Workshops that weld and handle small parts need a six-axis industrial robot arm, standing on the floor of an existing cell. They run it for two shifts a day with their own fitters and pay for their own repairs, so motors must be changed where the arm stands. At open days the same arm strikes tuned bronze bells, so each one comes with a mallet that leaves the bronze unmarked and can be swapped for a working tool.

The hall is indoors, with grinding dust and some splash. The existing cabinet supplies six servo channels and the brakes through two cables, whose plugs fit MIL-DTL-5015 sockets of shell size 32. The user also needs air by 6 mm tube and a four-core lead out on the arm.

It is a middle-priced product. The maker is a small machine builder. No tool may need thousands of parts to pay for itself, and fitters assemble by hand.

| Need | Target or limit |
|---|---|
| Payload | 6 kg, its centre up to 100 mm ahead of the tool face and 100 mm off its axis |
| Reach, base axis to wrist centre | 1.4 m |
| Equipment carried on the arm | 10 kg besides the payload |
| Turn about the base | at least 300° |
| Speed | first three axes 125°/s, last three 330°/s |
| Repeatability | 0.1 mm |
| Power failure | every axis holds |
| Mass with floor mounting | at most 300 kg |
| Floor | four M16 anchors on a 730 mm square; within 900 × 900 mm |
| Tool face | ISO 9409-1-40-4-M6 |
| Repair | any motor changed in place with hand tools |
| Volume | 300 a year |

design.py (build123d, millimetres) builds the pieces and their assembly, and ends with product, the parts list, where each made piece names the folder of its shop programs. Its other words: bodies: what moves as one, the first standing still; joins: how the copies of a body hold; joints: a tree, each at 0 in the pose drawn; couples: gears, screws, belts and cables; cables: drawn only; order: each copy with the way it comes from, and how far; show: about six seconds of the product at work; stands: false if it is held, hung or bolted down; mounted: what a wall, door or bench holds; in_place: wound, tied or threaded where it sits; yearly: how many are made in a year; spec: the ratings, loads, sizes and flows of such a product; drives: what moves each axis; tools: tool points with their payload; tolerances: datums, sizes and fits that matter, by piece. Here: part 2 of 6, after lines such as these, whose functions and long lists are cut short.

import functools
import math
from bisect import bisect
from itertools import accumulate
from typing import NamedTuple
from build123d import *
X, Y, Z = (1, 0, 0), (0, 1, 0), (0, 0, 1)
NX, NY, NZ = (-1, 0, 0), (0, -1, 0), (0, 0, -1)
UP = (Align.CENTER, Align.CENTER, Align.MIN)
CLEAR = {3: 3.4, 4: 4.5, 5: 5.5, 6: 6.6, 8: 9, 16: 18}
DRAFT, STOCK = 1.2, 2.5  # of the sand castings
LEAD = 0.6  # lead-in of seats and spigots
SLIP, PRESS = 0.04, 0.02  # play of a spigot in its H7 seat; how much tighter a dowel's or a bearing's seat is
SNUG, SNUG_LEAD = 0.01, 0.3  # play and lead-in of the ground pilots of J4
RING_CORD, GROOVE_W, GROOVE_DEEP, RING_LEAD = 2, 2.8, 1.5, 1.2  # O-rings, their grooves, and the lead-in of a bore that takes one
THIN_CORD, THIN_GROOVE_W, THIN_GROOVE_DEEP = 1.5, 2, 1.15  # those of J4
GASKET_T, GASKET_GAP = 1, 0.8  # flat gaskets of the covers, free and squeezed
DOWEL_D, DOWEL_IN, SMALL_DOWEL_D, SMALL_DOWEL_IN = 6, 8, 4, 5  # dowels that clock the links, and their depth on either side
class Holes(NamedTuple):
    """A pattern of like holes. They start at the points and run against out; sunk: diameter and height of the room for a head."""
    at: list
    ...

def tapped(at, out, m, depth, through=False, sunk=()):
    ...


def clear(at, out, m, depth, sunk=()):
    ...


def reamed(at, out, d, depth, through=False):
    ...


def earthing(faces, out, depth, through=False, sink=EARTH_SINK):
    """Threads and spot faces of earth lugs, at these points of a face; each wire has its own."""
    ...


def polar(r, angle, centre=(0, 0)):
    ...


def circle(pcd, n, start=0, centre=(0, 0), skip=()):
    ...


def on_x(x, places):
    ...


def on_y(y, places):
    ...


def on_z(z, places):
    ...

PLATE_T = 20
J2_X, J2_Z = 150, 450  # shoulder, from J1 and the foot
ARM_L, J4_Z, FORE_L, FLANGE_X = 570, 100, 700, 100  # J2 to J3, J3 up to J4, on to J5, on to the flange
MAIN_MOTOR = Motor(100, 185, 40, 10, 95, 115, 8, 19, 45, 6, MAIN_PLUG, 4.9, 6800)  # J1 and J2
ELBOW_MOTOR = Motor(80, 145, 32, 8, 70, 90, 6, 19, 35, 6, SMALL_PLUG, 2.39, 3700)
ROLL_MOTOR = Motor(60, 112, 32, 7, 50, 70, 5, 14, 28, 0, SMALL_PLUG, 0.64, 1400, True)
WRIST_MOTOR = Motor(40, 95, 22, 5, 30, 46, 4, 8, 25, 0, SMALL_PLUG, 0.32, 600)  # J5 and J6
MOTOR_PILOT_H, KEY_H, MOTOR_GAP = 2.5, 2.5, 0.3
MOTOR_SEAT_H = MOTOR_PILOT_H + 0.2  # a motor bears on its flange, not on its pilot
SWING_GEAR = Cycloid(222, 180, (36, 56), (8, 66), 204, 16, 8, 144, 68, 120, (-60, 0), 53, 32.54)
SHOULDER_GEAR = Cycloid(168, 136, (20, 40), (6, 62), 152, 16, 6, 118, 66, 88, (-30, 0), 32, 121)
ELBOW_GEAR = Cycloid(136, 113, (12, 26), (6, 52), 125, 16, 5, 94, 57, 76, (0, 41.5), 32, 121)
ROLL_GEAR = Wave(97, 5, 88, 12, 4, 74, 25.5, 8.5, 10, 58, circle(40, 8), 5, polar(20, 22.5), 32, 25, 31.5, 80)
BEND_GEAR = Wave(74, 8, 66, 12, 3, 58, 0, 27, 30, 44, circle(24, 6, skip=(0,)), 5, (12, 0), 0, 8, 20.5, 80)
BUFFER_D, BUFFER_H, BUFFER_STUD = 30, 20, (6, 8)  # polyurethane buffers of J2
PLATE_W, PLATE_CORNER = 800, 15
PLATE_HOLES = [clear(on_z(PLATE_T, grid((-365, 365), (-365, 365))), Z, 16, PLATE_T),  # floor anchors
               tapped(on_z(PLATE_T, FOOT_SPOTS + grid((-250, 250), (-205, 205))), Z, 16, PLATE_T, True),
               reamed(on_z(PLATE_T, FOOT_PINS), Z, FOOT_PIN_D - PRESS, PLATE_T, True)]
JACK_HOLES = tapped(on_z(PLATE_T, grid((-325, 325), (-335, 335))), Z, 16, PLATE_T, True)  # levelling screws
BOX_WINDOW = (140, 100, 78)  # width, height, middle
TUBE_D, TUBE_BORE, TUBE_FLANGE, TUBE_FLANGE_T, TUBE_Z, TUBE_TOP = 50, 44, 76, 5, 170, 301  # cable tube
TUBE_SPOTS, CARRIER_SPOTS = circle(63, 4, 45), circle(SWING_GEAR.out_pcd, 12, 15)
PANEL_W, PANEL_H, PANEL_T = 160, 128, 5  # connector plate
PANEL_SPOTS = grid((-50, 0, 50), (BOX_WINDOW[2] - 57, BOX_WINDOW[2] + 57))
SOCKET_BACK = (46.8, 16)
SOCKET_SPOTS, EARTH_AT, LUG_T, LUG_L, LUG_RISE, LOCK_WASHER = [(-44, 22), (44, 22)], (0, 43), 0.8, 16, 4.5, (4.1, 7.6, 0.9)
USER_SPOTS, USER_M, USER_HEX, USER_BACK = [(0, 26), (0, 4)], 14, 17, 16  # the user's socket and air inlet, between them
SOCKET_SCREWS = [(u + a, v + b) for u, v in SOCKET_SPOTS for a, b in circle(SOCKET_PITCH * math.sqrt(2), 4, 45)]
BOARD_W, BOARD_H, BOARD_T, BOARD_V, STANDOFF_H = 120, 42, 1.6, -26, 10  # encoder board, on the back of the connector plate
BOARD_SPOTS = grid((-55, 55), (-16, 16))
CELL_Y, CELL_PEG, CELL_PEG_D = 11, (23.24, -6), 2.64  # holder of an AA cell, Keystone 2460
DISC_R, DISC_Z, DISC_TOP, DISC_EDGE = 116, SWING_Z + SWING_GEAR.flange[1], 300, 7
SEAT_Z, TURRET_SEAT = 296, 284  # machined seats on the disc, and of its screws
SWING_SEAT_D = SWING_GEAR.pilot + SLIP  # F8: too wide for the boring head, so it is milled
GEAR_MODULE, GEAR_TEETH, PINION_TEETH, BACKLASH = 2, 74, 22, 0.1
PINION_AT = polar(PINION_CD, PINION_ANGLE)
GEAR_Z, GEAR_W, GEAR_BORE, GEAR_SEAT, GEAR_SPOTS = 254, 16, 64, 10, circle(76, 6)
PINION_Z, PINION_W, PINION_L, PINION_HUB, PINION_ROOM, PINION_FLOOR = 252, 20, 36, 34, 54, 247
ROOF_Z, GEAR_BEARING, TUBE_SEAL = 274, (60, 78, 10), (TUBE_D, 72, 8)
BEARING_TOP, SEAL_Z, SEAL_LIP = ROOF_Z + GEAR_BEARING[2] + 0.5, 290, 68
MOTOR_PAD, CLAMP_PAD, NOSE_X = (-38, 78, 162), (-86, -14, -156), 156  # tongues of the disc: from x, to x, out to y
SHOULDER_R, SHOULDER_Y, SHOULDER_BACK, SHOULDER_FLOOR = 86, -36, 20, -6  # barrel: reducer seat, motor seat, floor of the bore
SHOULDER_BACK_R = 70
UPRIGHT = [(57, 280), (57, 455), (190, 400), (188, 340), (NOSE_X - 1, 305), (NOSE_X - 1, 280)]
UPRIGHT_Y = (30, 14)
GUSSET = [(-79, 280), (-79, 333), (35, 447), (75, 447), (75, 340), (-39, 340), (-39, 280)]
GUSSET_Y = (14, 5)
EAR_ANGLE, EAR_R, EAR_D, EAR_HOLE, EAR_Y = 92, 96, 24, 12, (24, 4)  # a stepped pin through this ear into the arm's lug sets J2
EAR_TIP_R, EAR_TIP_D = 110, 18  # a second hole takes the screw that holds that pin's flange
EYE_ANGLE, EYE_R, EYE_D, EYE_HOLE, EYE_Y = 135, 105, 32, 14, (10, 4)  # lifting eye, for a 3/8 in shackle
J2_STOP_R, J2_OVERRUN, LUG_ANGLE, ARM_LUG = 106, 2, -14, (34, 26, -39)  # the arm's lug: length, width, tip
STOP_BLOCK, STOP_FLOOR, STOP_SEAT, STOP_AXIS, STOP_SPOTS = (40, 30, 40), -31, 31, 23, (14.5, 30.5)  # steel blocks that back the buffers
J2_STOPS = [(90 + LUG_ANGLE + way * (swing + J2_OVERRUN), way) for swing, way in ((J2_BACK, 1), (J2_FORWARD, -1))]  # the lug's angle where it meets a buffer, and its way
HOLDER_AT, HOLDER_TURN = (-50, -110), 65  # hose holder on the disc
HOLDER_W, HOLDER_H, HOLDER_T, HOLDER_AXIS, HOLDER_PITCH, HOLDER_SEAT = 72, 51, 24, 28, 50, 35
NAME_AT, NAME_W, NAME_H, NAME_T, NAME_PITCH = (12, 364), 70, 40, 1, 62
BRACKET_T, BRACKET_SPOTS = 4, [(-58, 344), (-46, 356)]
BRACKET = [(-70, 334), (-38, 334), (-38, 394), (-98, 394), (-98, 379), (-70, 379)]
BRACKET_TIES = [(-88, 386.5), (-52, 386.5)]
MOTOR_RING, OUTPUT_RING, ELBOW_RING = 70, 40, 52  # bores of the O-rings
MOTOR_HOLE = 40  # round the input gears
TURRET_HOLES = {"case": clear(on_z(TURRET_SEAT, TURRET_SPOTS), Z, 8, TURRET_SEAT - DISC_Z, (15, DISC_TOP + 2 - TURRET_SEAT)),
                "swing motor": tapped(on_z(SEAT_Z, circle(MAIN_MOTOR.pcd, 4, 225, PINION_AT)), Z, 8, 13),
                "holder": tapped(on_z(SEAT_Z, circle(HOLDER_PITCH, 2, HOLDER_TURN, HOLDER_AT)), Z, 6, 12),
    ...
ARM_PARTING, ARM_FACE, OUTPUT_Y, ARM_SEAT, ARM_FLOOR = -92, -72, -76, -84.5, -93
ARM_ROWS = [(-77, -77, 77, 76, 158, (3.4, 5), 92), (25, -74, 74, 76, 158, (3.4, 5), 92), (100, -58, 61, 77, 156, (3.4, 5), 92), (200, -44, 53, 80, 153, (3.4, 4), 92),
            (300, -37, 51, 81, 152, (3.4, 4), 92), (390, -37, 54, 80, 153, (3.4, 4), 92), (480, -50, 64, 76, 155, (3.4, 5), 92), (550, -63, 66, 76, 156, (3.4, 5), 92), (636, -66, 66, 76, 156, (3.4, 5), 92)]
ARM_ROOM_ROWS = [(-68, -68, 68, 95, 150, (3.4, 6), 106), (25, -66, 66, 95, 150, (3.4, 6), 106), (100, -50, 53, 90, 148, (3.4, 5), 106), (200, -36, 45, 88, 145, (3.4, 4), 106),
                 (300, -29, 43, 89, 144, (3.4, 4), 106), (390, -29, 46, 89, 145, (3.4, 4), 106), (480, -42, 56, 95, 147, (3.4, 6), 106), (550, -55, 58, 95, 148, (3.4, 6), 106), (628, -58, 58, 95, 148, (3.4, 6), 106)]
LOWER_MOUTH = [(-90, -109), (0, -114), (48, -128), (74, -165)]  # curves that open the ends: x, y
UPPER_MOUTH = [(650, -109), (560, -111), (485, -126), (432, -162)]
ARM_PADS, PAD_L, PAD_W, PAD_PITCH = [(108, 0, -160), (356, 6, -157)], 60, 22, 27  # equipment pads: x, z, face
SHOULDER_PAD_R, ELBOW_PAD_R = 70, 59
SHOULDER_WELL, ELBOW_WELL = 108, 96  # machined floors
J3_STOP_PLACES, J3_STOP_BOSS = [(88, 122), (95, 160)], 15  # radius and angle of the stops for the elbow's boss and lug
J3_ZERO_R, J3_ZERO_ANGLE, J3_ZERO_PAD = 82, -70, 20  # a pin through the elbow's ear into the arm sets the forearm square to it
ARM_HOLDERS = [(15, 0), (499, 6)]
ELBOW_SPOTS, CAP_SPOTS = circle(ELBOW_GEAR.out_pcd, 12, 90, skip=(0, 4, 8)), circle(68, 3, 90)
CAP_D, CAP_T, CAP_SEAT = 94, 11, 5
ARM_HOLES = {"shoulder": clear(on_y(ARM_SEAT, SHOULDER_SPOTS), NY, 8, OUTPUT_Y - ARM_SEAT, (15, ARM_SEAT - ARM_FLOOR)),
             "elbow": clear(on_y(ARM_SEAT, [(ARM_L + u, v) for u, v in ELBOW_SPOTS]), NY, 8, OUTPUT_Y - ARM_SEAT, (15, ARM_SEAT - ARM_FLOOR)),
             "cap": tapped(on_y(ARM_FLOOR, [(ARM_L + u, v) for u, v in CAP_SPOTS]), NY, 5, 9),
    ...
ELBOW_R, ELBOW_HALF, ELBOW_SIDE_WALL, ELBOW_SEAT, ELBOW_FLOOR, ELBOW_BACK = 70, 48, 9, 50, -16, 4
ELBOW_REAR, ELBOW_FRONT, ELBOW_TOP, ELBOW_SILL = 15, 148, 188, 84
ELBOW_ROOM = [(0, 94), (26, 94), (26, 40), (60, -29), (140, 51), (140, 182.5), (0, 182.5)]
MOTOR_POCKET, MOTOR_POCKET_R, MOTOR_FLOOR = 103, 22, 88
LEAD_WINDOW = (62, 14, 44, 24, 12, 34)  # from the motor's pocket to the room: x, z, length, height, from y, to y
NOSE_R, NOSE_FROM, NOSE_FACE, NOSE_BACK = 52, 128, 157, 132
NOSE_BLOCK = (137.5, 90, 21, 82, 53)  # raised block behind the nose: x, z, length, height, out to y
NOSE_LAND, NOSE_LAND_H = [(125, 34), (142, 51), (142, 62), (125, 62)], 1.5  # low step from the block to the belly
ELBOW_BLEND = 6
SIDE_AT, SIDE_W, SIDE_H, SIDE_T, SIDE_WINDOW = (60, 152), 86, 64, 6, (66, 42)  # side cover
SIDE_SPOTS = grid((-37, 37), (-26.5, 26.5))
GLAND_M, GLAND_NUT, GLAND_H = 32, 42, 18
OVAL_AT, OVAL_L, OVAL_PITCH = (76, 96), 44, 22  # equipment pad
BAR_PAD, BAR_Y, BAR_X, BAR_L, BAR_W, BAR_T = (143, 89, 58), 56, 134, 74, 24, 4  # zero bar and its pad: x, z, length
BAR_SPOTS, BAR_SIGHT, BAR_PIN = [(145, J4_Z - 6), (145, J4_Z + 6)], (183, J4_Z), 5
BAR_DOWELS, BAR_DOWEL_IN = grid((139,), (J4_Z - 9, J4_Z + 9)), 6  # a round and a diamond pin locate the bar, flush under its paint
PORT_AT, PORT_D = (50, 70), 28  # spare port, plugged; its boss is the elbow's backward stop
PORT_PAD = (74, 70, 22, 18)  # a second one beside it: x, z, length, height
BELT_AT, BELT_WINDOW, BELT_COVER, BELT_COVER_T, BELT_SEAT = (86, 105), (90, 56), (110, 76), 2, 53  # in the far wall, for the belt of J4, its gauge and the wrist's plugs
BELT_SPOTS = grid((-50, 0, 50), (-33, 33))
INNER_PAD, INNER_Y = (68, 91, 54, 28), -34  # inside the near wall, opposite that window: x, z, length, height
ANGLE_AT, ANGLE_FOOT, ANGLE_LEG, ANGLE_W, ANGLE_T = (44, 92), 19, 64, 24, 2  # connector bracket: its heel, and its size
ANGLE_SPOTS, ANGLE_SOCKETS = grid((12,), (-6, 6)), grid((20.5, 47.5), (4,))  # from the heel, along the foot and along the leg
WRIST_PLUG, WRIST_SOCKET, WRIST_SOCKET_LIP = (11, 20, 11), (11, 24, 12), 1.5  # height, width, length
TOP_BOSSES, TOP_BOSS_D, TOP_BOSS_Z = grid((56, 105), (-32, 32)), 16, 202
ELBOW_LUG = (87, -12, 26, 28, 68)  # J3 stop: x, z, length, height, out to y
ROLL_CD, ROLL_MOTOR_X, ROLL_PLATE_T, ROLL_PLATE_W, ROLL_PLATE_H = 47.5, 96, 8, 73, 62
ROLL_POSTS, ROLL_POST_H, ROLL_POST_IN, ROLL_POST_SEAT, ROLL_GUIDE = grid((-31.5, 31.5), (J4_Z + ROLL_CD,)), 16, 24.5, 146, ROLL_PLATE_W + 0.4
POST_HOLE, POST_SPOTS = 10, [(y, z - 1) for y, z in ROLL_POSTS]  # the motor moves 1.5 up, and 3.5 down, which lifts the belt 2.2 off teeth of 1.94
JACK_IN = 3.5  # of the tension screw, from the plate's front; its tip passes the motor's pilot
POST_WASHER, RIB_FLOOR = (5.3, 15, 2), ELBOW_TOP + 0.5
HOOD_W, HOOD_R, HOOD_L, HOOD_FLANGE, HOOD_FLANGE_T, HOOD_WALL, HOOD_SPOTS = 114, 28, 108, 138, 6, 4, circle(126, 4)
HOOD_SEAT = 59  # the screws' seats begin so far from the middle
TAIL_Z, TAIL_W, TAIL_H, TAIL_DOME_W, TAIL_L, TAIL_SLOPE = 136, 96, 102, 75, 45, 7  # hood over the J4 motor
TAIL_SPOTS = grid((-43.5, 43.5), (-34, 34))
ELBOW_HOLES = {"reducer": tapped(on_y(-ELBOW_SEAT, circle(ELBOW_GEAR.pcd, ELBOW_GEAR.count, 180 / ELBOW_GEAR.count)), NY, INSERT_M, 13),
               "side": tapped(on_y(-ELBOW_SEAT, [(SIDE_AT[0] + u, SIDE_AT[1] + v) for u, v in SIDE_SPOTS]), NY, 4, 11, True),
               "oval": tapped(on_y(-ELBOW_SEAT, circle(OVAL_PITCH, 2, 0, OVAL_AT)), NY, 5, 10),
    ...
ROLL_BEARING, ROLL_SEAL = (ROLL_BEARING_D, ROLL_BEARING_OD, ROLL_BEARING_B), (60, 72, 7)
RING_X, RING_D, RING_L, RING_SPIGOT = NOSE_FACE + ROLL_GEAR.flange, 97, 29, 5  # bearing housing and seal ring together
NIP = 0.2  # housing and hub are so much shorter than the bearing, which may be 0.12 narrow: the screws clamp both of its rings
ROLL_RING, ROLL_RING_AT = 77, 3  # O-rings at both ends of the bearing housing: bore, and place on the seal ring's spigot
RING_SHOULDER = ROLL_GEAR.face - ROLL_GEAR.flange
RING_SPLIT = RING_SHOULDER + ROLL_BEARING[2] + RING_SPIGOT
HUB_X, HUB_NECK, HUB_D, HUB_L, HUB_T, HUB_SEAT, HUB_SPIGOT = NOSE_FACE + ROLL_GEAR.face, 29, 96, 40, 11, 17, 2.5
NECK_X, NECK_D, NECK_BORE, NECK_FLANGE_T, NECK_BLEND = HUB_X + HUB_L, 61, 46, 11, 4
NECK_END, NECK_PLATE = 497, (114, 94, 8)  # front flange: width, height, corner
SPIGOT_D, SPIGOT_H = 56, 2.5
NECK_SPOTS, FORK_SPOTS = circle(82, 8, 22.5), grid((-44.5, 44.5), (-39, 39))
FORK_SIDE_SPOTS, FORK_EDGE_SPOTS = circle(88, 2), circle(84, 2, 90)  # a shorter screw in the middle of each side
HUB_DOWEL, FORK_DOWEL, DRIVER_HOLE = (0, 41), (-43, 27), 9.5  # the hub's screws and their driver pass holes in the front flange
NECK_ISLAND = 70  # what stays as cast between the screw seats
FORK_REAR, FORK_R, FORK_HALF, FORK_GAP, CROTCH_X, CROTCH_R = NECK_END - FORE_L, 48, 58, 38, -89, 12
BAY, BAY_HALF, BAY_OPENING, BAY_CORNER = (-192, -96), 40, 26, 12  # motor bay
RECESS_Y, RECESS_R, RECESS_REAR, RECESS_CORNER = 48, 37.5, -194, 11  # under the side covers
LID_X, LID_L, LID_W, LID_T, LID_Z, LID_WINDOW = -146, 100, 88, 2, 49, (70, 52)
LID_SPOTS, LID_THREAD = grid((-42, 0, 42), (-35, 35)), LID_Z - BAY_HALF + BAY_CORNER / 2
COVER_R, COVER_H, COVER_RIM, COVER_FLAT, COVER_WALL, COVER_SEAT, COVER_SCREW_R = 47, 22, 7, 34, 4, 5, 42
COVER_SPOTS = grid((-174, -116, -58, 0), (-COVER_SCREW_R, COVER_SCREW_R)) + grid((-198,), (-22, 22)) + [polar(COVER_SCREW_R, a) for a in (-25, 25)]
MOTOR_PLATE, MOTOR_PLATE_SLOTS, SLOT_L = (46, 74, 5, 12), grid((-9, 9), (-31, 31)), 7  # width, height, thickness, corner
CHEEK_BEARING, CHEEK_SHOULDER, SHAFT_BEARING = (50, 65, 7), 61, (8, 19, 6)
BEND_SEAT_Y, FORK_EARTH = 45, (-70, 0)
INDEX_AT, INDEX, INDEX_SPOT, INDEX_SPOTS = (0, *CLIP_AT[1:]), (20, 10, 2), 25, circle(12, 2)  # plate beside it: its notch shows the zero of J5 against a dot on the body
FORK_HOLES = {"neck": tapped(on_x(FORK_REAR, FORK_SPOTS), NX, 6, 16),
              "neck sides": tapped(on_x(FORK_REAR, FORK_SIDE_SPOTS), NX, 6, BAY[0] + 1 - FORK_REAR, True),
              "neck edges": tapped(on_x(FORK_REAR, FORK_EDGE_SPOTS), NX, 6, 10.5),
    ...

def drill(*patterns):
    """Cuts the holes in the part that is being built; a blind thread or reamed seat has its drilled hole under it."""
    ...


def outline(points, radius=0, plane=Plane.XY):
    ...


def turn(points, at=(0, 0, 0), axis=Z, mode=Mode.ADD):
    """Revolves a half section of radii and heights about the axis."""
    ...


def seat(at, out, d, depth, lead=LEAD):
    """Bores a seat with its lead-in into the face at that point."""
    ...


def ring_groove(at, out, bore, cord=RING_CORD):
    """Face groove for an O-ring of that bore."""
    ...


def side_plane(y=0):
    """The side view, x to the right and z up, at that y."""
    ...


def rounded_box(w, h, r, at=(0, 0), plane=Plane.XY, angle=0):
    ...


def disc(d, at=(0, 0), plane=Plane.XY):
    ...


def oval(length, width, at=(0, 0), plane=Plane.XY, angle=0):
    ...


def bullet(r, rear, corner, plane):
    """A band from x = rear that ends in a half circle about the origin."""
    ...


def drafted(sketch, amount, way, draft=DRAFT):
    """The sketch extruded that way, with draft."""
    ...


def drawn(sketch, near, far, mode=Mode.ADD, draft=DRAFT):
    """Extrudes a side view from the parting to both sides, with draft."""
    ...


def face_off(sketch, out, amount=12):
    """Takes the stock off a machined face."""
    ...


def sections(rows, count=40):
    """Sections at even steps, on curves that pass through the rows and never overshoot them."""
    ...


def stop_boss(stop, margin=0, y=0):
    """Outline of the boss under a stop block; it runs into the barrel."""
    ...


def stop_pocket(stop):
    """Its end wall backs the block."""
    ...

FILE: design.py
def turret_casting():
    shoulder, low = (J2_X, J2_Z), DISC_Z - 2 * STOCK
    with BuildPart() as turret:
        with BuildSketch(Plane.XY.offset(low)) as plan:
            Circle(DISC_R)
            for x0, x1, y in (MOTOR_PAD, CLAMP_PAD):
                add(outline([(x0 - 3, 0), (x1 + 3, 0), (x1, y), (x0, y)], 14))
            add(outline([(60, -UPRIGHT_Y[0] - 2), (NOSE_X, -UPRIGHT_Y[0] - 2), (NOSE_X + 1, 0), (NOSE_X, UPRIGHT_Y[1] + 2), (60, UPRIGHT_Y[1] + 2)]))
        extrude(amount=DISC_TOP + 1 - low)
        chamfer(turret.edges().group_by(Axis.Z)[-1], DISC_EDGE - 3)
        with BuildSketch(side_plane()) as slab:
            with Locations((0, (low + 0.01 + DISC_TOP) / 2)):
                Rectangle(400, DISC_TOP - low - 0.01)
        drawn(slab.sketch, 170, 170, Mode.INTERSECT, 1)
        drawn(outline(UPRIGHT, 6, side_plane()), *UPRIGHT_Y)
        drawn(outline(GUSSET, 5, side_plane()), *GUSSET_Y)
        drawn(disc(2 * SHOULDER_R, shoulder, side_plane()), STOCK - SHOULDER_Y, 0)
        turn([(0, 0), (SHOULDER_R, 0), (SHOULDER_BACK_R, SHOULDER_BACK + STOCK), (0, SHOULDER_BACK + STOCK)], (J2_X, 0, J2_Z), Y)
        for stop in J2_STOPS:
            drawn(stop_boss(stop), STOCK - SHOULDER_Y, GUSSET_Y[1] - 1)
        for angle, r, d, reach in ((EAR_ANGLE, EAR_R, EAR_D, EAR_Y), (EYE_ANGLE, EYE_R, EYE_D, EYE_Y)):
            drawn(oval(d + 24, d, polar(r - 12, angle, shoulder), side_plane(), angle), *reach)
        drawn(oval(2 * EAR_TIP_D, EAR_TIP_D, polar(EAR_TIP_R - EAR_TIP_D / 2, EAR_ANGLE, shoulder), side_plane(), EAR_ANGLE), *EAR_Y)
        floor = SHOULDER_FLOOR - STOCK
        turn([(0, 0), (SHOULDER_GEAR.pilot / 2 - STOCK - 1, 0), (SHOULDER_GEAR.pilot / 2 - STOCK, floor - SHOULDER_Y + STOCK), (0, floor - SHOULDER_Y + STOCK)], (J2_X, floor, J2_Z), NY, Mode.SUBTRACT)
    return turret.part


def turret_room():
    with BuildPart() as room:
        r = SWING_GEAR.pilot / 2 - STOCK
        turn([(0, DISC_Z - 10), (r, DISC_Z - 10), (r - 1, ROOF_Z - STOCK - 4), (r - 5, ROOF_Z - STOCK), (0, ROOF_Z - STOCK)])
    return room.part


def make_turret():
    with BuildPart() as turret:
        add(turret_casting())
        add(turret_room(), mode=Mode.SUBTRACT)
        split(bisect_by=Plane.XY.offset(DISC_Z), keep=Keep.TOP)
        # J1: reducer, bearing of the centre gear, seal, motor
        seat((0, 0, DISC_Z), NZ, SWING_SEAT_D, ROOF_Z - DISC_Z, RING_LEAD)
        seat((0, 0, ROOF_Z), NZ, GEAR_BEARING[1] + PRESS, BEARING_TOP - ROOF_Z)  # slides over the outer ring
        seat((0, 0, BEARING_TOP), NZ, TUBE_SEAL[1], SEAL_Z + TUBE_SEAL[2] - BEARING_TOP)
        seat((0, 0, ROOF_Z), NZ, SEAL_LIP, DISC_TOP + 2 - ROOF_Z, 0)
        face_off(rounded_box(MAIN_MOTOR.frame + 4, MAIN_MOTOR.frame + 4, 11, PINION_AT, Plane.XY.offset(SEAT_Z)), Z)
        face_off(rounded_box(HOLDER_W + 12, HOLDER_T + 6, 11, HOLDER_AT, Plane.XY.offset(SEAT_Z), HOLDER_TURN), Z)
        seat((*PINION_AT, SEAT_Z), Z, MAIN_MOTOR.pilot, MOTOR_SEAT_H)
        seat((*PINION_AT, SEAT_Z), Z, PINION_ROOM, SEAT_Z - PINION_FLOOR, 0)
        ring_groove((*PINION_AT, SEAT_Z - MOTOR_PILOT_H), Z, MOTOR_RING)
        # J2: reducer and motor
        face_off(disc(2 * SHOULDER_R + 8, (J2_X, J2_Z), side_plane(SHOULDER_Y)), NY)
        for stop in J2_STOPS:
            face_off(stop_boss(stop, 3, SHOULDER_Y), NY)
            face_off(stop_pocket(stop), NY)
        face_off(disc(180, (J2_X, J2_Z), side_plane(SHOULDER_BACK)), Y)
        seat((J2_X, SHOULDER_Y, J2_Z), NY, SHOULDER_GEAR.pilot, SHOULDER_FLOOR - SHOULDER_Y, RING_LEAD)
        seat((J2_X, SHOULDER_BACK, J2_Z), Y, MAIN_MOTOR.pilot, MOTOR_SEAT_H)
        seat((J2_X, SHOULDER_BACK, J2_Z), Y, MOTOR_HOLE, 30, 0)
        ring_groove((J2_X, SHOULDER_BACK - MOTOR_PILOT_H, J2_Z), Y, MOTOR_RING)
        drill(*TURRET_HOLES.values())
    return turret.part


@functools.cache
def arm_casting():
    parting, pad_h = side_plane(ARM_PARTING), ARM_FACE + STOCK - ARM_PARTING
    with BuildPart() as arm:
        loft(sections(ARM_ROWS))
        for curve in (LOWER_MOUTH, UPPER_MOUTH):
            with BuildSketch() as mouth:
                with BuildLine():
                    Spline(*curve)
                    Polyline(curve[-1], (curve[0][0], curve[-1][1]), curve[0])
                make_face()
            extrude(amount=100, both=True, mode=Mode.SUBTRACT)
        drawn(disc(2 * SHOULDER_PAD_R, (0, 0), parting), 0, pad_h)
        drawn(disc(2 * ELBOW_PAD_R, (ARM_L, 0), parting), 0, pad_h)
        for (r, angle), width, behind in zip([*J3_STOP_PLACES, (J3_ZERO_R, J3_ZERO_ANGLE - 90)], (2 * J3_STOP_BOSS, 2 * J3_STOP_BOSS, J3_ZERO_PAD), (3, 3, 0)):
            drawn(oval(width + 36, width, polar(r - 18, angle, (ARM_L, 0)), parting, angle), behind, pad_h)
        drawn(rounded_box(*ARM_LUG[:2], 4, polar(J2_STOP_R, LUG_ANGLE), side_plane(ARM_PARTING + 4), LUG_ANGLE), 0, ARM_LUG[2] - ARM_PARTING - 4)
        for x, z, y in ARM_PADS:
            drawn(oval(PAD_L + 2, PAD_W + 2, (x, z), side_plane(y + 11), 90), 11 + STOCK, 0, draft=4)
    return arm.part


@functools.cache
def arm_room():
    with BuildPart() as room:
        loft(sections(ARM_ROOM_ROWS))
    return room.part


def make_lower_arm():
    with BuildPart() as arm:
        add(arm_casting())
        add(arm_room(), mode=Mode.SUBTRACT)
        face_off(disc(2 * SHOULDER_PAD_R + 8, (0, 0), side_plane(ARM_FACE)), Y)
        face_off(disc(226, (ARM_L, 0), side_plane(ARM_FACE)), Y)
        for x, gear, well in ((0, SHOULDER_GEAR, SHOULDER_WELL), (ARM_L, ELBOW_GEAR, ELBOW_WELL)):
            seat((x, ARM_FACE, 0), Y, gear.carrier, ARM_FACE - OUTPUT_Y)
            ring_groove((x, OUTPUT_Y, 0), Y, OUTPUT_RING)
            face_off(disc(well, (x, 0), side_plane(ARM_FLOOR)), NY)
        face_off(rounded_box(HOLDER_T + 4, HOLDER_W + 12, 11, ARM_HOLDERS[1], side_plane(ARM_FLOOR)), NY)
        for x, z, y in ARM_PADS:
            face_off(rounded_box(PAD_W + 8, PAD_L + 8, 4, (x, z), side_plane(y)), NY)
        drill(*ARM_HOLES.values())
    return arm.part


def elbow_casting():
    pad, belly = ELBOW_SEAT + STOCK, polar(ELBOW_R, -45)
    with BuildPart() as elbow:
        with BuildSketch(side_plane()) as profile:
            with BuildLine():
                rear, sill = ELBOW_REAR - STOCK - 1, (ELBOW_REAR + 2, math.sqrt(ELBOW_R ** 2 - (ELBOW_REAR + 2) ** 2))
                corners = [(ELBOW_FRONT, ELBOW_FRONT - belly[0] + belly[1]), (ELBOW_FRONT, ELBOW_TOP), (rear, ELBOW_TOP), (rear, ELBOW_SILL), (sill[0], ELBOW_SILL - 5)]
                Polyline(belly, *corners, sill)
                ThreePointArc(sill, (-ELBOW_R, 0), belly)
            make_face()
            fillet(profile.vertices().group_by(Axis.X)[-1], 10)
        drawn(profile.sketch, ELBOW_HALF, ELBOW_HALF)
        fillet([e for f in elbow.faces().filter_by(Plane.XZ) for e in f.edges() if e.center().X > 40 and e.center().Z > -45], ELBOW_BLEND)
        drawn(disc(2 * ELBOW_R + 2, plane=side_plane()), pad, pad)
        turn([(0, NOSE_FROM - 4), (ELBOW_HALF - 2, NOSE_FROM - 4), (NOSE_R, NOSE_FROM + 2), (NOSE_R, NOSE_FACE + STOCK), (0, NOSE_FACE + STOCK + 3)], (0, 0, J4_Z), X)
        wall = side_plane(4 - ELBOW_HALF)
        for shape in (rounded_box(SIDE_W + 1, SIDE_H + 1, 5, SIDE_AT, wall), oval(OVAL_L, PAD_W - 2, OVAL_AT, wall)):
            drawn(shape, pad - ELBOW_HALF + 4, 0, draft=3)
        drawn(disc(PORT_D + 1, PORT_AT, wall), ELBOW_LUG[4] - ELBOW_HALF + 4, 0)
        drawn(rounded_box(*PORT_PAD[2:], 3, PORT_PAD[:2], wall), ELBOW_SEAT - ELBOW_HALF + 4, 0, draft=3)
        drawn(outline(NOSE_LAND, 2, wall), NOSE_LAND_H + 4, 0, draft=3)
        drawn(rounded_box(BELT_COVER[0] + 1, BELT_COVER[1] + 1, 7, BELT_AT, side_plane(ELBOW_HALF - 4)), 0, BELT_SEAT + STOCK - ELBOW_HALF + 4, draft=3)
        drawn(rounded_box(*NOSE_BLOCK[2:4], 3, NOSE_BLOCK[:2], side_plane()), NOSE_BLOCK[4], 0)
        drawn(oval(J3_ZERO_PAD + 24, J3_ZERO_PAD + 2, polar(J3_ZERO_R - 11, J3_ZERO_ANGLE), side_plane(), J3_ZERO_ANGLE), ELBOW_HALF, 4)
        drawn(oval(BAR_PAD[2], PAD_W, BAR_PAD[:2], side_plane(), 90), BAR_Y + STOCK, 0)
        drawn(rounded_box(*ELBOW_LUG[2:4], 3, ELBOW_LUG[:2], side_plane()), ELBOW_LUG[4], 6)
        for x in sorted({x for x, y in TOP_BOSSES}):  # ribs, from which the bosses are milled
            drawn(rounded_box(TOP_BOSS_D + 5, 24, 2, (x, TOP_BOSS_Z + STOCK - 11), side_plane()), 43, 43)
        floor = ELBOW_FLOOR - STOCK
        turn([(0, 0), (ELBOW_GEAR.pilot / 2 - STOCK - 1, 0), (ELBOW_GEAR.pilot / 2 - STOCK, pad + floor), (0, pad + floor)], (0, floor, 0), NY, Mode.SUBTRACT)
        add(drafted(rounded_box(MOTOR_POCKET, MOTOR_POCKET, MOTOR_POCKET_R, plane=side_plane(pad)), pad - ELBOW_BACK - STOCK, NY, 1.5), mode=Mode.SUBTRACT)
    return elbow.part


def elbow_room():
    half = ELBOW_HALF - ELBOW_SIDE_WALL
    with BuildPart() as room:
        drawn(outline(ELBOW_ROOM, 4, side_plane()), half, half, draft=1)
        with Locations(side_plane()):
            Cylinder(ELBOW_R, 2 * ELBOW_HALF, mode=Mode.SUBTRACT)
        extrude(disc(ROLL_GEAR.od, (0, J4_Z), Plane.YZ.offset(NOSE_BACK)), 12, mode=Mode.SUBTRACT)
        for y, z in POST_SPOTS:
            post = rounded_box(50, ROLL_POST_H + 1, 3, (ROLL_MOTOR_X + ROLL_PLATE_T - STOCK + 25, z), side_plane(math.copysign(half, y)))
            add(drafted(post, half - ROLL_POST_IN, (0, -y, 0)), mode=Mode.SUBTRACT)
        drawn(rounded_box(*SIDE_WINDOW, 8, SIDE_AT, side_plane(1 - half)), 18, 0)
        drawn(rounded_box(*BELT_WINDOW, 8, BELT_AT, side_plane(half - 1)), 0, 20)
        drawn(rounded_box(*INNER_PAD[2:], 4, INNER_PAD[:2], side_plane(-half)), 0, half + INNER_Y, Mode.SUBTRACT, 3)
        drawn(rounded_box(*LEAD_WINDOW[2:4], 6, LEAD_WINDOW[:2], side_plane(LEAD_WINDOW[4])), 0, LEAD_WINDOW[5] - LEAD_WINDOW[4])
        extrude(disc(ROLL_GEAR.body - 2 * STOCK, (0, J4_Z), Plane.YZ.offset(NOSE_BACK - 1)), NOSE_FACE - NOSE_BACK + 10)
    return room.part


def make_elbow_housing():
    with BuildPart() as elbow:
        add(elbow_casting())
        add(elbow_room(), mode=Mode.SUBTRACT)
        # J3: reducer and motor
        for shape in (disc(2 * ELBOW_R + 1, plane=side_plane(-ELBOW_SEAT)), rounded_box(SIDE_W + 4, SIDE_H + 4, 2, SIDE_AT, side_plane(-ELBOW_SEAT)),
                      oval(OVAL_L + 2, PAD_W, OVAL_AT, side_plane(-ELBOW_SEAT)), oval(BAR_PAD[2] + 2, PAD_W + 2, BAR_PAD[:2], side_plane(-BAR_Y), 90)):
            face_off(shape, NY)
        face_off(disc(2 * ELBOW_R + 4, plane=side_plane(ELBOW_SEAT)), Y)
        seat((0, -ELBOW_SEAT, 0), NY, ELBOW_GEAR.pilot, ELBOW_SEAT + ELBOW_FLOOR, RING_LEAD)
        face_off(rounded_box(MOTOR_FLOOR, MOTOR_FLOOR, 16, plane=side_plane(ELBOW_BACK)), Y, STOCK + 1)
        seat((0, ELBOW_BACK, 0), Y, ELBOW_MOTOR.pilot, MOTOR_SEAT_H)
        seat((0, ELBOW_BACK, 0), Y, MOTOR_HOLE, 24, 0)
        ring_groove((0, ELBOW_BACK - MOTOR_PILOT_H, 0), Y, ELBOW_RING)
        # J4: reducer, motor plate, hood
        split(bisect_by=Plane.YZ.offset(NOSE_FACE), keep=Keep.BOTTOM)
        face_off(rounded_box(BELT_COVER[0] + 4, BELT_COVER[1] + 4, 2, BELT_AT, side_plane(BELT_SEAT)), Y)
        seat((NOSE_FACE, 0, J4_Z), X, ROLL_GEAR.body, NOSE_FACE - NOSE_BACK + 1)
        face_off(rounded_box(120, ELBOW_TOP - ELBOW_SILL + 12, 1, (0, (ELBOW_TOP + ELBOW_SILL) / 2), Plane.YZ.offset(ELBOW_REAR)), NX)
        face_off(rounded_box(ROLL_GUIDE, 42, 11, (0, J4_Z + ROLL_CD), Plane.YZ.offset(ROLL_MOTOR_X + ROLL_PLATE_T)), NX, STOCK + 1)
        # Bosses for 10 kg of equipment
        with BuildSketch(Plane.XY.offset(RIB_FLOOR)):
            with Locations((80, 0)):
                Rectangle(90, 100)
            with Locations(*TOP_BOSSES):
                Circle(TOP_BOSS_D / 2, mode=Mode.SUBTRACT)
        extrude(amount=20, mode=Mode.SUBTRACT)
        split(bisect_by=Plane.XY.offset(TOP_BOSS_Z), keep=Keep.BOTTOM)
        drill(*ELBOW_HOLES.values())
    return elbow.part


def neck_casting():
    rear, front, r = NECK_X + NECK_FLANGE_T + STOCK, NECK_END - NECK_FLANGE_T - STOCK, NECK_D / 2
    width, height, corner = NECK_PLATE
    with BuildPart() as neck:
        with BuildSketch():
            with BuildLine():
                Polyline((rear + 1, r + NECK_BLEND), (rear - 1, HUB_D / 2), (NECK_X - SPIGOT_H - STOCK + 1, HUB_D / 2), (NECK_X - SPIGOT_H - STOCK - 1, 0), (front + 4, 0), (front + 4, r + NECK_BLEND), (front - 1, r + NECK_BLEND))
                RadiusArc((front - 1, r + NECK_BLEND), (front - 1 - NECK_BLEND, r), NECK_BLEND)
                Line((front - 1 - NECK_BLEND, r), (rear + 1 + NECK_BLEND, r))
                RadiusArc((rear + 1 + NECK_BLEND, r), (rear + 1, r + NECK_BLEND), NECK_BLEND)
            make_face()
        revolve(axis=Axis.X)
        with BuildPart() as flange:
            thick = NECK_END + SPIGOT_H + STOCK - front + 1
            with BuildSketch(side_plane()) as edge:
                with Locations((front + thick / 2, 0)):
                    Rectangle(thick, height + 2)
            drawn(edge.sketch, width / 2, width / 2)
            chamfer([e for f in flange.faces().filter_by(Plane.XZ) for e in f.edges() if abs(e.center().Z) > 1], corner / 2)
    return neck.part


NECK_HOLES = {"hub screws": clear(on_x(NECK_X, NECK_SPOTS), NX, 5, NECK_FLANGE_T),
              "hub dowel": reamed(on_x(NECK_X, [HUB_DOWEL]), NX, DOWEL_D, NECK_FLANGE_T, True),
              "fork screws": clear(on_x(NECK_END, FORK_SPOTS + FORK_SIDE_SPOTS + FORK_EDGE_SPOTS), X, 6, NECK_FLANGE_T),
              "fork dowel": reamed(on_x(NECK_END, [FORK_DOWEL]), X, DOWEL_D, NECK_FLANGE_T, True),
              "driver holes": Holes(on_x(NECK_END, NECK_SPOTS), X, DRIVER_HOLE, NECK_FLANGE_T + 2 * STOCK)}


def make_forearm_tube():
    with BuildPart() as neck:
        add(neck_casting())
        extrude(disc(NECK_BORE, plane=Plane.YZ.offset(NECK_X - 10)), NECK_END - NECK_X + 20, mode=Mode.SUBTRACT)
        r = (SPIGOT_D - SLIP) / 2
        for x, way in ((NECK_X, NX), (NECK_END, X)):  # end faces with their spigots
            turn([(80, 0), (r, 0), (r, SPIGOT_H - LEAD), (r - LEAD, SPIGOT_H), (0, SPIGOT_H), (0, 12), (80, 12)], (x, 0, 0), way, Mode.SUBTRACT)
        turn([(NECK_ISLAND / 2, 0), (60, 0), (60, 6), (NECK_ISLAND / 2, 6)], (NECK_X + NECK_FLANGE_T, 0, 0), X, Mode.SUBTRACT)
        with BuildSketch(Plane.YZ.offset(NECK_END - NECK_FLANGE_T)):
            Rectangle(130, 110)
            Rectangle(NECK_ISLAND, NECK_ISLAND, mode=Mode.SUBTRACT)
        extrude(amount=-6, mode=Mode.SUBTRACT)
        drill(*NECK_HOLES.values())
    return neck.part


def fork_casting():
    wide = FORK_HALF + STOCK
    with BuildPart() as fork:
        drawn(bullet(FORK_R, FORK_REAR - STOCK - 1, 3, side_plane()), wide, wide)
        drawn(rounded_box(LID_L + 3, 2 * (LID_Z + STOCK + 1), 2, (LID_X, 0), side_plane()), LID_W / 2 + 1, LID_W / 2 + 1)
        for side in (-1, 1):
            add(drafted(bullet(RECESS_R - STOCK, RECESS_REAR + STOCK, RECESS_CORNER, side_plane(side * wide)), FORK_HALF - RECESS_Y, (0, -side, 0), 3), mode=Mode.SUBTRACT)
    return fork.part


def fork_rooms():
    """The motor bay with its windows, and the gap between the cheeks."""
    with BuildPart() as bay:
        drawn(rounded_box(BAY[1] - BAY[0], 2 * BAY_HALF + 1, BAY_CORNER, (sum(BAY) / 2, 0), side_plane()), BAY_HALF, BAY_HALF, draft=1)
        extrude(rounded_box(*LID_WINDOW, 8, (LID_X, 0)), LID_Z + 6, both=True)
        extrude(disc(NECK_BORE, plane=Plane.YZ.offset(FORK_REAR - 8)), 24)
    with BuildPart() as gap:
        extrude(rounded_box(FORK_R + 20 - CROTCH_X, 2 * FORK_GAP, CROTCH_R, ((FORK_R + 20 + CROTCH_X) / 2, 0)), FORK_R + 6, both=True)
    return bay.part, gap.part


def make_wrist_fork():
    with BuildPart() as fork:
        add(fork_casting())
        add(fork_rooms(), mode=Mode.SUBTRACT)
        split(bisect_by=Plane.YZ.offset(FORK_REAR), keep=Keep.TOP)
        seat((FORK_REAR, 0, 0), NX, SPIGOT_D, SPIGOT_H + 0.5)
        for side in (-1, 1):
            face_off(rounded_box(600, 120, 1, plane=side_plane(side * FORK_HALF)), (0, side, 0))
            face_off(bullet(RECESS_R, RECESS_REAR, RECESS_CORNER, side_plane(side * RECESS_Y)), (0, side, 0))
            face_off(rounded_box(600, 140, 1, plane=Plane.XY.offset(side * LID_Z)), (0, 0, side))
        extrude(rounded_box(BAY[1] - BAY[0] - 2, 2 * BAY_OPENING, 6.5, (sum(BAY) / 2, 0), side_plane()), FORK_HALF, both=True, mode=Mode.SUBTRACT)
        seat((0, RECESS_Y, 0), Y, BEND_GEAR.od + 0.6, RECESS_Y - BEND_SEAT_Y, 0)
        seat((0, BEND_SEAT_Y, 0), Y, BEND_GEAR.body, 20)
        seat((0, -RECESS_Y, 0), NY, CHEEK_BEARING[1] + PRESS, CHEEK_BEARING[2] + 0.5)  # the outer ring floats
        seat((0, -RECESS_Y, 0), NY, CHEEK_SHOULDER, 20, 0)
        seat((*INDEX_AT[:2], LID_Z), Z, INDEX_SPOT, LID_Z - INDEX_AT[2], 0)
        drill(*FORK_HOLES.values())
    return fork.part


def cover_casting():
    """Side cover of the wrist, with its rim on z = 0."""
    with BuildPart() as cover:
        extrude(bullet(COVER_R, FORK_REAR, 8, Plane.XY.offset(-STOCK)), STOCK + COVER_RIM, taper=DRAFT)
        loft([cover.faces().sort_by(Axis.Z)[-1], bullet(COVER_FLAT, FORK_REAR + COVER_R - COVER_FLAT + 5, 6, Plane.XY.offset(COVER_H)).face()], ruled=True)
    return cover.part


def cover_room():
    inner = RECESS_R - 1
    with BuildPart() as room:
        loft([bullet(inner, RECESS_REAR + 1, 8, Plane.XY.offset(-STOCK)).face(), bullet(inner - 1, RECESS_REAR + 3, 8, Plane.XY.offset(COVER_RIM)).face(),
              bullet(COVER_FLAT - 4, FORK_REAR + COVER_R - COVER_FLAT + 4, 6, Plane.XY.offset(COVER_H - COVER_WALL)).face()], ruled=True)
    return room.part


COVER_HOLES = clear(on_z(COVER_SEAT, COVER_SPOTS), Z, 4, COVER_SEAT, (7.5, COVER_H))


def make_wrist_cover():
    with BuildPart() as cover:
        add(cover_casting())
        add(cover_room(), mode=Mode.SUBTRACT)
        split(bisect_by=Plane.XY, keep=Keep.TOP)
        drill(COVER_HOLES)
    return cover.part


ELBOW_DOME, TAIL_DOME = (HOOD_W, HOOD_W, HOOD_R, HOOD_L, 1.5), (TAIL_DOME_W, TAIL_H - 3, 16, TAIL_L, TAIL_SLOPE)  # width, height, corner, length, slope


def hood_casting(flange, dome):
    """A hood with its rim on z = 0; flange is the outline of the rough rim."""
    with BuildPart() as hood:
        extrude(rounded_box(*dome[:3], plane=Plane.XY.offset(HOOD_FLANGE_T - 1)), dome[3] - HOOD_FLANGE_T + 1, taper=dome[4])
        fillet(hood.edges().group_by(Axis.Z)[-1], 2 * HOOD_WALL)
        extrude(flange, HOOD_FLANGE_T + 2 * STOCK - 1, taper=DRAFT)
    return hood.part


def hood_room(dome):
    width, height, corner, length, slope = dome
    wider = 2 * (HOOD_FLANGE_T - 1 + STOCK) * math.tan(math.radians(slope)) - 2 * HOOD_WALL
    with BuildPart() as room:
        extrude(rounded_box(width + wider, height + wider, corner - HOOD_WALL + 1, plane=Plane.XY.offset(-STOCK)), length + STOCK - HOOD_WALL, taper=slope)
        fillet(room.edges().group_by(Axis.Z)[-1], HOOD_WALL)
    return room.part


def elbow_hood_casting():
    return hood_casting(disc(HOOD_FLANGE + 2, plane=Plane.XY.offset(-STOCK)), ELBOW_DOME)


def tail_hood_casting():
    return hood_casting(rounded_box(TAIL_W, TAIL_H + 1, 5, plane=Plane.XY.offset(-STOCK)), TAIL_DOME)


HOOD_HOLES = clear(on_z(HOOD_FLANGE_T, HOOD_SPOTS), Z, 4, HOOD_FLANGE_T)

TAIL_HOLES = clear(on_z(HOOD_FLANGE_T, TAIL_SPOTS), Z, 4, HOOD_FLANGE_T, (10, 3))


def make_elbow_hood():
    with BuildPart() as hood:
        add(elbow_hood_casting())
        add(hood_room(ELBOW_DOME), mode=Mode.SUBTRACT)
        split(bisect_by=Plane.XY, keep=Keep.TOP)
        with BuildSketch(Plane.XY.offset(HOOD_FLANGE_T)):
            Rectangle(HOOD_FLANGE + 10, HOOD_FLANGE + 10)
            Rectangle(2 * HOOD_SEAT, 2 * HOOD_SEAT, mode=Mode.SUBTRACT)
        extrude(amount=STOCK, mode=Mode.SUBTRACT)
        drill(HOOD_HOLES)
    return hood.part


def make_tail_hood():
    with BuildPart() as hood:
        add(tail_hood_casting())
        add(hood_room(TAIL_DOME), mode=Mode.SUBTRACT)
        split(bisect_by=Plane.XY, keep=Keep.TOP)
        drill(TAIL_HOLES)
    return hood.part


# ---- Plate and sheet
def make_floor_plate():
    with BuildPart() as plate:
        Box(PLATE_W, PLATE_W, PLATE_T, align=UP)
        chamfer(plate.edges().filter_by(Axis.Z), PLATE_CORNER)
        drill(*PLATE_HOLES, JACK_HOLES)
    return plate.part


PANEL_HOLES = {"base": clear(on_z(PANEL_T, [(u, v - BOX_WINDOW[2]) for u, v in PANEL_SPOTS]), Z, 5, PANEL_T),
               "sockets": Holes(on_z(PANEL_T, SOCKET_SPOTS), Z, SOCKET_BACK[0] + 2, PANEL_T),
               "earth": earthing(on_z(0, [EARTH_AT]), NZ, PANEL_T - 0.5, True, 0.5),
               "user": tapped(on_z(PANEL_T, USER_SPOTS), Z, USER_M, PANEL_T, True),
               "socket screws": tapped(on_z(PANEL_T, SOCKET_SCREWS), Z, 4, PANEL_T, True),
               "board": tapped(on_z(PANEL_T, [(u, v + BOARD_V) for u, v in BOARD_SPOTS]), Z, 3, PANEL_T, True)}


def make_connector_plate():
    with BuildPart() as plate:
        extrude(rounded_box(PANEL_W, PANEL_H, 6), PANEL_T)
        drill(*PANEL_HOLES.values())
    return plate.part


def make_encoder_board():
    with BuildPart() as board:
        Box(BOARD_W, BOARD_H, BOARD_T, align=UP)
        drill(Holes(on_z(BOARD_T, BOARD_SPOTS), Z, 3.2, BOARD_T), Holes(on_z(BOARD_T, [(side * CELL_PEG[0], CELL_Y + side * CELL_PEG[1]) for side in (1, -1)]), Z, CELL_PEG_D, BOARD_T))
    return board.part


NAME_HOLES = clear(on_z(NAME_T, circle(NAME_PITCH, 2)), Z, 3, NAME_T)


def make_name_plate():
    with BuildPart() as plate:
        extrude(rounded_box(NAME_W, NAME_H, 2), NAME_T)
        drill(NAME_HOLES)
    return plate.part


BRACKET_HOLES = [clear(on_z(BRACKET_T, BRACKET_SPOTS), Z, 5, BRACKET_T), Holes(on_z(BRACKET_T, BRACKET_TIES), Z, 5, BRACKET_T)]


def make_cable_bracket():
    with BuildPart() as bracket:
        extrude(outline(BRACKET, 2), BRACKET_T, dir=Z)
        drill(*BRACKET_HOLES)
    return bracket.part


SIDE_HOLES = {"housing": clear(on_z(SIDE_T, SIDE_SPOTS), Z, 4, SIDE_T),
              "gland": tapped([(0, 0, SIDE_T)], Z, GLAND_M, SIDE_T, True)}


def make_side_cover():
    with BuildPart() as cover:
        extrude(rounded_box(SIDE_W, SIDE_H + 1, 5), SIDE_T)
        drill(*SIDE_HOLES.values())
    return cover.part


BAR_HOLES = {"screws": clear(on_z(BAR_T, [(x - BAR_X, z - J4_Z) for x, z in BAR_SPOTS]), Z, 4, BAR_T),
             "sight": Holes([(BAR_SIGHT[0] - BAR_X, 0, BAR_T)], Z, 10, BAR_T),
             "dowels": reamed(on_z(BAR_T, [(x - BAR_X, z - J4_Z) for x, z in BAR_DOWELS]), Z, SMALL_DOWEL_D + SNUG, BAR_T, True),
             "pin": reamed([(NECK_X - HUB_T / 2 - BAR_X, 0, BAR_T)], Z, BAR_PIN, BAR_T, True)}  # a pin through its end into the hub sets J4 to zero


def make_zero_bar():
    with BuildPart() as bar:
        extrude(rounded_box(BAR_L, BAR_W + 2, 2, (BAR_L / 2, 0)), BAR_T)
        drill(*BAR_HOLES.values())
    return bar.part


BELT_COVER_HOLES = clear(on_z(BELT_COVER_T, BELT_SPOTS), Z, 4, BELT_COVER_T)


def make_belt_cover():
    with BuildPart() as cover:
        extrude(rounded_box(*BELT_COVER, 6), BELT_COVER_T)
        drill(BELT_COVER_HOLES)
    return cover.part


ANGLE_HOLES = clear(on_y(ANGLE_T, ANGLE_SPOTS), Y, 4, ANGLE_T)
ANGLE_CUTOUT = (WRIST_SOCKET[1] + 0.3, WRIST_SOCKET[0] + 0.3, 0.3)


def make_connector_bracket():
    """Its foot runs along x and its leg along y."""
    with BuildPart() as bracket:
        with BuildSketch():
            with BuildLine():
                Polyline((2 * ANGLE_T, 0), (ANGLE_FOOT, 0), (ANGLE_FOOT, ANGLE_T), (2 * ANGLE_T, ANGLE_T))
                RadiusArc((2 * ANGLE_T, ANGLE_T), (ANGLE_T, 2 * ANGLE_T), ANGLE_T)
                Polyline((ANGLE_T, 2 * ANGLE_T), (ANGLE_T, ANGLE_LEG), (0, ANGLE_LEG), (0, 2 * ANGLE_T))
                RadiusArc((0, 2 * ANGLE_T), (2 * ANGLE_T, 0), -2 * ANGLE_T)
            make_face()
        extrude(amount=ANGLE_W / 2, both=True)
        for spot in ANGLE_SOCKETS:
            extrude(rounded_box(*ANGLE_CUTOUT, spot, Plane.YZ), ANGLE_T, mode=Mode.SUBTRACT)
        drill(ANGLE_HOLES)
    return bracket.part


INDEX_HOLES = clear(on_z(INDEX[2], INDEX_SPOTS), Z, 3, INDEX[2])


def make_index_plate():
    length, width, thick = INDEX
    with BuildPart() as plate:
        with BuildSketch():
            RectangleRounded(length, width, 2)
            with Locations((0, -width / 2)):
                Rectangle(2.5, 2.5, rotation=45, mode=Mode.SUBTRACT)
        extrude(amount=thick)
        drill(INDEX_HOLES)
    return plate.part


LID_HOLES = clear(on_z(LID_T, LID_SPOTS), Z, 4, LID_T)


def make_wrist_lid():
    with BuildPart() as lid:
        extrude(rounded_box(LID_L, LID_W, 4), LID_T)
        drill(LID_HOLES)
    return lid.part


ROLL_PLATE_HOLES = {"pilot": Holes([(0, 0, ROLL_PLATE_T)], Z, ROLL_MOTOR.pilot, ROLL_PLATE_T, "bored"),
                    "motor": tapped(on_z(ROLL_PLATE_T, circle(ROLL_MOTOR.pcd, 4, 45)), Z, 5, ROLL_PLATE_T, True),
                    "posts": tapped(on_z(ROLL_PLATE_T, [(y, 0) for y, z in ROLL_POSTS]), Z, 5, ROLL_PLATE_T, True),
                    "jack": tapped([(0, -ROLL_PLATE_H / 2, JACK_IN)], NY, 4, (ROLL_PLATE_H - ROLL_MOTOR.pilot) / 2 + 0.1, True)}


def make_roll_motor_plate():
    with BuildPart() as plate:
        with BuildSketch() as shape:
            RectangleRounded(ROLL_PLATE_H, ROLL_PLATE_H, 8)
            RectangleRounded(ROLL_PLATE_W, ROLL_POST_H, 2)  # ears for the posts; they pass under the earth studs
        extrude(shape.sketch, ROLL_PLATE_T)
        drill(*ROLL_PLATE_HOLES.values())
        seat((0, 0, ROLL_PLATE_T), Z, ROLL_MOTOR.pilot, ROLL_PLATE_T)
    return plate.part


MOTOR_PLATE_HOLES = {"pilot": Holes([(0, 0, MOTOR_PLATE[2])], Z, WRIST_MOTOR.pilot, MOTOR_PLATE[2], "bored"),
                     "motor": tapped(on_z(MOTOR_PLATE[2], circle(WRIST_MOTOR.pcd, 4, 45)), Z, 4, MOTOR_PLATE[2], True)}


def make_wrist_motor_plate():
    width, height, thick, corner = MOTOR_PLATE
    with BuildPart() as plate:
        with BuildSketch():
            RectangleRounded(width, height, corner)
            with Locations(*MOTOR_PLATE_SLOTS):  # to tension the belt
                SlotOverall(SLOT_L, CLEAR[4], mode=Mode.SUBTRACT)
        extrude(amount=thick)
        drill(*MOTOR_PLATE_HOLES.values())
        seat((0, 0, thick), Z, WRIST_MOTOR.pilot, thick)
    return plate.part


def gasket(outside, window, spots, m=4):
    with BuildPart() as sheet:
        extrude(outside, GASKET_T, dir=Z)
        extrude(window, GASKET_T, dir=Z, mode=Mode.SUBTRACT)
        drill(clear(on_z(GASKET_T, spots), Z, m, GASKET_T))
    return sheet.part


def make_connector_gasket():
    return gasket(rounded_box(PANEL_W, PANEL_H, 6), rounded_box(*BOX_WINDOW[:2], 6), [p[:2] for p in PANEL_HOLES["base"].at], 5)


def make_elbow_hood_gasket():
    return gasket(disc(HOOD_FLANGE), rounded_box(HOOD_W - 2 * HOOD_WALL, HOOD_W - 2 * HOOD_WALL, HOOD_R - HOOD_WALL + 1), HOOD_SPOTS)


def make_tail_hood_gasket():
    return gasket(rounded_box(TAIL_W, TAIL_H, 5), rounded_box(TAIL_DOME_W + 1, TAIL_H - 10, 6), TAIL_SPOTS)


def make_side_cover_gasket():
    return gasket(rounded_box(SIDE_W, SIDE_H, 5), rounded_box(*SIDE_WINDOW, 8), SIDE_SPOTS)


def make_belt_cover_gasket():
    return gasket(rounded_box(*BELT_COVER, 6), rounded_box(*BELT_WINDOW, 8), BELT_SPOTS)


def make_wrist_lid_gasket():
    return gasket(rounded_box(LID_L, LID_W, 4), rounded_box(*LID_WINDOW, 8), LID_SPOTS)


def make_wrist_cover_gasket():
    return gasket(bullet(COVER_R, FORK_REAR, 8, Plane.XY), bullet(RECESS_R, RECESS_REAR, RECESS_CORNER, Plane.XY), COVER_SPOTS)


STOP_BLOCK_HOLES = {"screws": clear(on_z(STOP_SEAT, [(u, 0) for u in STOP_SPOTS]), Z, 8, STOP_SEAT, (14, STOP_BLOCK[2] - STOP_SEAT)),
                    "buffer": tapped([(0, 0, STOP_AXIS)], NX, BUFFER_STUD[0], STOP_SPOTS[0] - CLEAR[8] / 2 + 1.2, True)}


def make_stop_block():
    with BuildPart() as block:
        Box(*STOP_BLOCK, align=(Align.MIN, Align.CENTER, Align.MIN))
        drill(*STOP_BLOCK_HOLES.values())
    return block.part


# ---- Turned pieces: half sections of radius and height, outside and bore
def turned(outside, bore=()):
    """Revolves the outside, less the bore; both run from the bottom to the top."""
    turn([*outside, *(bore[::-1] if bore else [(0, outside[-1][1]), (0, outside[0][1])])])


def shaft_ends(d, z0, z1, low=LEAD, high=LEAD):
    """A stretch of outside with a chamfer at either end."""
    return [*([(d / 2 - low, z0)] if low else []), (d / 2, z0 + low), (d / 2, z1 - high), *([(d / 2 - high, z1)] if high else [])]


def bore_ends(d, z0, z1, low=LEAD, high=LEAD):
    return [*([(d / 2 + low, z0)] if low else []), (d / 2, z0 + low), (d / 2, z1 - high), *([(d / 2 + high, z1)] if high else [])]


TUBE_L = TUBE_TOP - TUBE_Z
TUBE_SECTION = shaft_ends(TUBE_FLANGE - SLIP, 0, TUBE_FLANGE_T) + shaft_ends(TUBE_D, TUBE_FLANGE_T, TUBE_L, 0, 1), bore_ends(TUBE_BORE, 0, TUBE_L, 1, 1)
TUBE_HOLES = clear(on_z(TUBE_FLANGE_T, TUBE_SPOTS), Z, 4, TUBE_FLANGE_T)


def make_cable_tube():
    with BuildPart() as tube:
        turned(*TUBE_SECTION)
        drill(TUBE_HOLES)
    return tube.part


def spur_outline(teeth, z=0):
    """Involute teeth of 20 degrees, with a tooth on +x."""
    pitch, pressure = GEAR_MODULE * teeth / 2, math.radians(20)
    base, root, tip = pitch * math.cos(pressure), pitch - 1.25 * GEAR_MODULE, pitch + GEAR_MODULE
    involute = lambda a: math.tan(a) - a
    half = lambda r: math.degrees((math.pi * GEAR_MODULE / 2 - BACKLASH) / (2 * pitch) + involute(pressure) - involute(math.acos(min(base / r, 1))))
    radii = [root, (root + tip) / 2, tip] if root > base else [base, (base + tip) / 2, tip]
    edges = []
    for k in range(teeth):
        at = lambda r, side, k=k: (*polar(r, 360 * k / teeth + side * half(r)), z)
        for side in (-1, 1):
            edges.append(Edge.make_three_point_arc(*[at(r, side) for r in radii]))
            if root < base:
                edges.append(Edge.make_line(at(root, side), at(base, side)))
        edges += [Edge.make_line(at(tip, -1), at(tip, 1)), Edge.make_line(at(root, 1), at(root, -1, k + 1))]
    return Face(Wire(edges))


GEAR_SECTION = shaft_ends(GEAR_MODULE * (GEAR_TEETH + 2), 0, GEAR_W, 0, 0), bore_ends(GEAR_BORE, 0, GEAR_W)
GEAR_HOLES = clear(on_z(GEAR_SEAT, GEAR_SPOTS), Z, 4, GEAR_SEAT, (8, GEAR_W - GEAR_SEAT))


def make_centre_gear():
    with BuildPart() as gear:
        turned(*GEAR_SECTION)
        extrude(spur_outline(GEAR_TEETH), GEAR_W, dir=Z, mode=Mode.INTERSECT)
        drill(GEAR_HOLES)
    return gear.part


PINION_SECTION = shaft_ends(GEAR_MODULE * (PINION_TEETH + 2), 0, PINION_W, 0, 0) + shaft_ends(PINION_HUB, PINION_W, PINION_L, 0), bore_ends(MAIN_MOTOR.shaft, 0, PINION_L)
PINION_KEYWAY = MAIN_MOTOR.shaft / 2 + KEY_H + 0.3  # DIN 6885
PINION_SCREW = tapped([(-PINION_HUB / 2, 0, (PINION_W + PINION_L) / 2)], NX, 5, PINION_HUB / 2 - 4, True)


def make_pinion():
    with BuildPart() as pinion:
        extrude(spur_outline(PINION_TEETH), PINION_W, dir=Z)
        turn([(0, PINION_W), *PINION_SECTION[0][2:], (0, PINION_L)])
        turn([(0, 0), *PINION_SECTION[1], (0, PINION_L)], mode=Mode.SUBTRACT)
        Box(PINION_KEYWAY, MAIN_MOTOR.key, PINION_L, align=(Align.MIN, Align.CENTER, Align.MIN), mode=Mode.SUBTRACT)
        drill(PINION_SCREW)
    return pinion.part


CAP_SECTION = shaft_ends(CAP_D, 0, CAP_T, LEAD, 2)
CAP_HOLES = clear(on_z(CAP_SEAT, CAP_SPOTS), Z, 5, CAP_SEAT, (10, CAP_T - CAP_SEAT))


def make_boss_cap():
    with BuildPart() as cap:
        turned(CAP_SECTION)
        drill(CAP_HOLES)
    return cap.part


RING_SPOTS = circle(ROLL_GEAR.pcd, ROLL_GEAR.count, 15)
BEARING_RING_L, SEAL_RING_L, BEARING_SEAT = RING_SPLIT - NIP, RING_L - RING_SPLIT, ROLL_BEARING[1] + SNUG


def bearing_ring_section(grind=0):
    """Pilot and bearing seat are ground in one holding; grind: the stock that turning leaves on them."""
    return (shaft_ends(RING_D, 0, BEARING_RING_L),
            [*bore_ends(ROLL_GEAR.body - 2 * grind, 0, RING_SHOULDER, SNUG_LEAD + grind, 0), *bore_ends(BEARING_SEAT - 2 * grind, RING_SHOULDER, BEARING_RING_L - RING_LEAD - 3 * grind, 0, 0),
             (BEARING_SEAT / 2 + RING_LEAD / 3, BEARING_RING_L)])


BEARING_RING_HOLES = clear(on_z(BEARING_RING_L, RING_SPOTS), Z, ROLL_GEAR.screw, BEARING_RING_L)
# Grease goes in at the groove of the bearing's outer ring, and out between bearing and reducer
RING_PORTS = [tapped([(*polar(RING_D / 2, angle), z)], (*polar(1, angle), 0), 5, 6.5) for angle, z in ((-60, RING_SHOULDER + ROLL_BEARING[2] / 2), (60, RING_SHOULDER - 0.5))]
RING_WAYS = [Holes(port.at, port.out, 3, (RING_D - ROLL_GEAR.body) / 2 + 0.5) for port in RING_PORTS]


def make_bearing_housing():
    with BuildPart() as ring:
        turned(*bearing_ring_section())
        drill(BEARING_RING_HOLES, *RING_PORTS, *RING_WAYS)
    return ring.part


RING_SECTION = ([*shaft_ends(ROLL_BEARING[1] - SLIP, -RING_SPIGOT, 0, 0.3, 0), *shaft_ends(RING_D, 0, SEAL_RING_L, LEAD, 1)],
                [*bore_ends(ROLL_SEAL[1] - 4, -RING_SPIGOT, SEAL_RING_L - ROLL_SEAL[2], 0, 0), *bore_ends(ROLL_SEAL[1], SEAL_RING_L - ROLL_SEAL[2], SEAL_RING_L, 0)])
RING_GROOVE = (ROLL_BEARING[1] - 2 * THIN_GROOVE_DEEP, -ROLL_RING_AT - THIN_GROOVE_W / 2, -ROLL_RING_AT + THIN_GROOVE_W / 2)  # diameter, from, to
RING_HOLES = clear(on_z(SEAL_RING_L, RING_SPOTS), Z, ROLL_GEAR.screw, SEAL_RING_L)


def make_seal_ring():
    d, low, high = RING_GROOVE
    with BuildPart() as ring:
        turned(*RING_SECTION)
        turn([(d / 2, low), (RING_D / 2, low), (RING_D / 2, high), (d / 2, high)], mode=Mode.SUBTRACT)
        drill(RING_HOLES)
    return ring.part
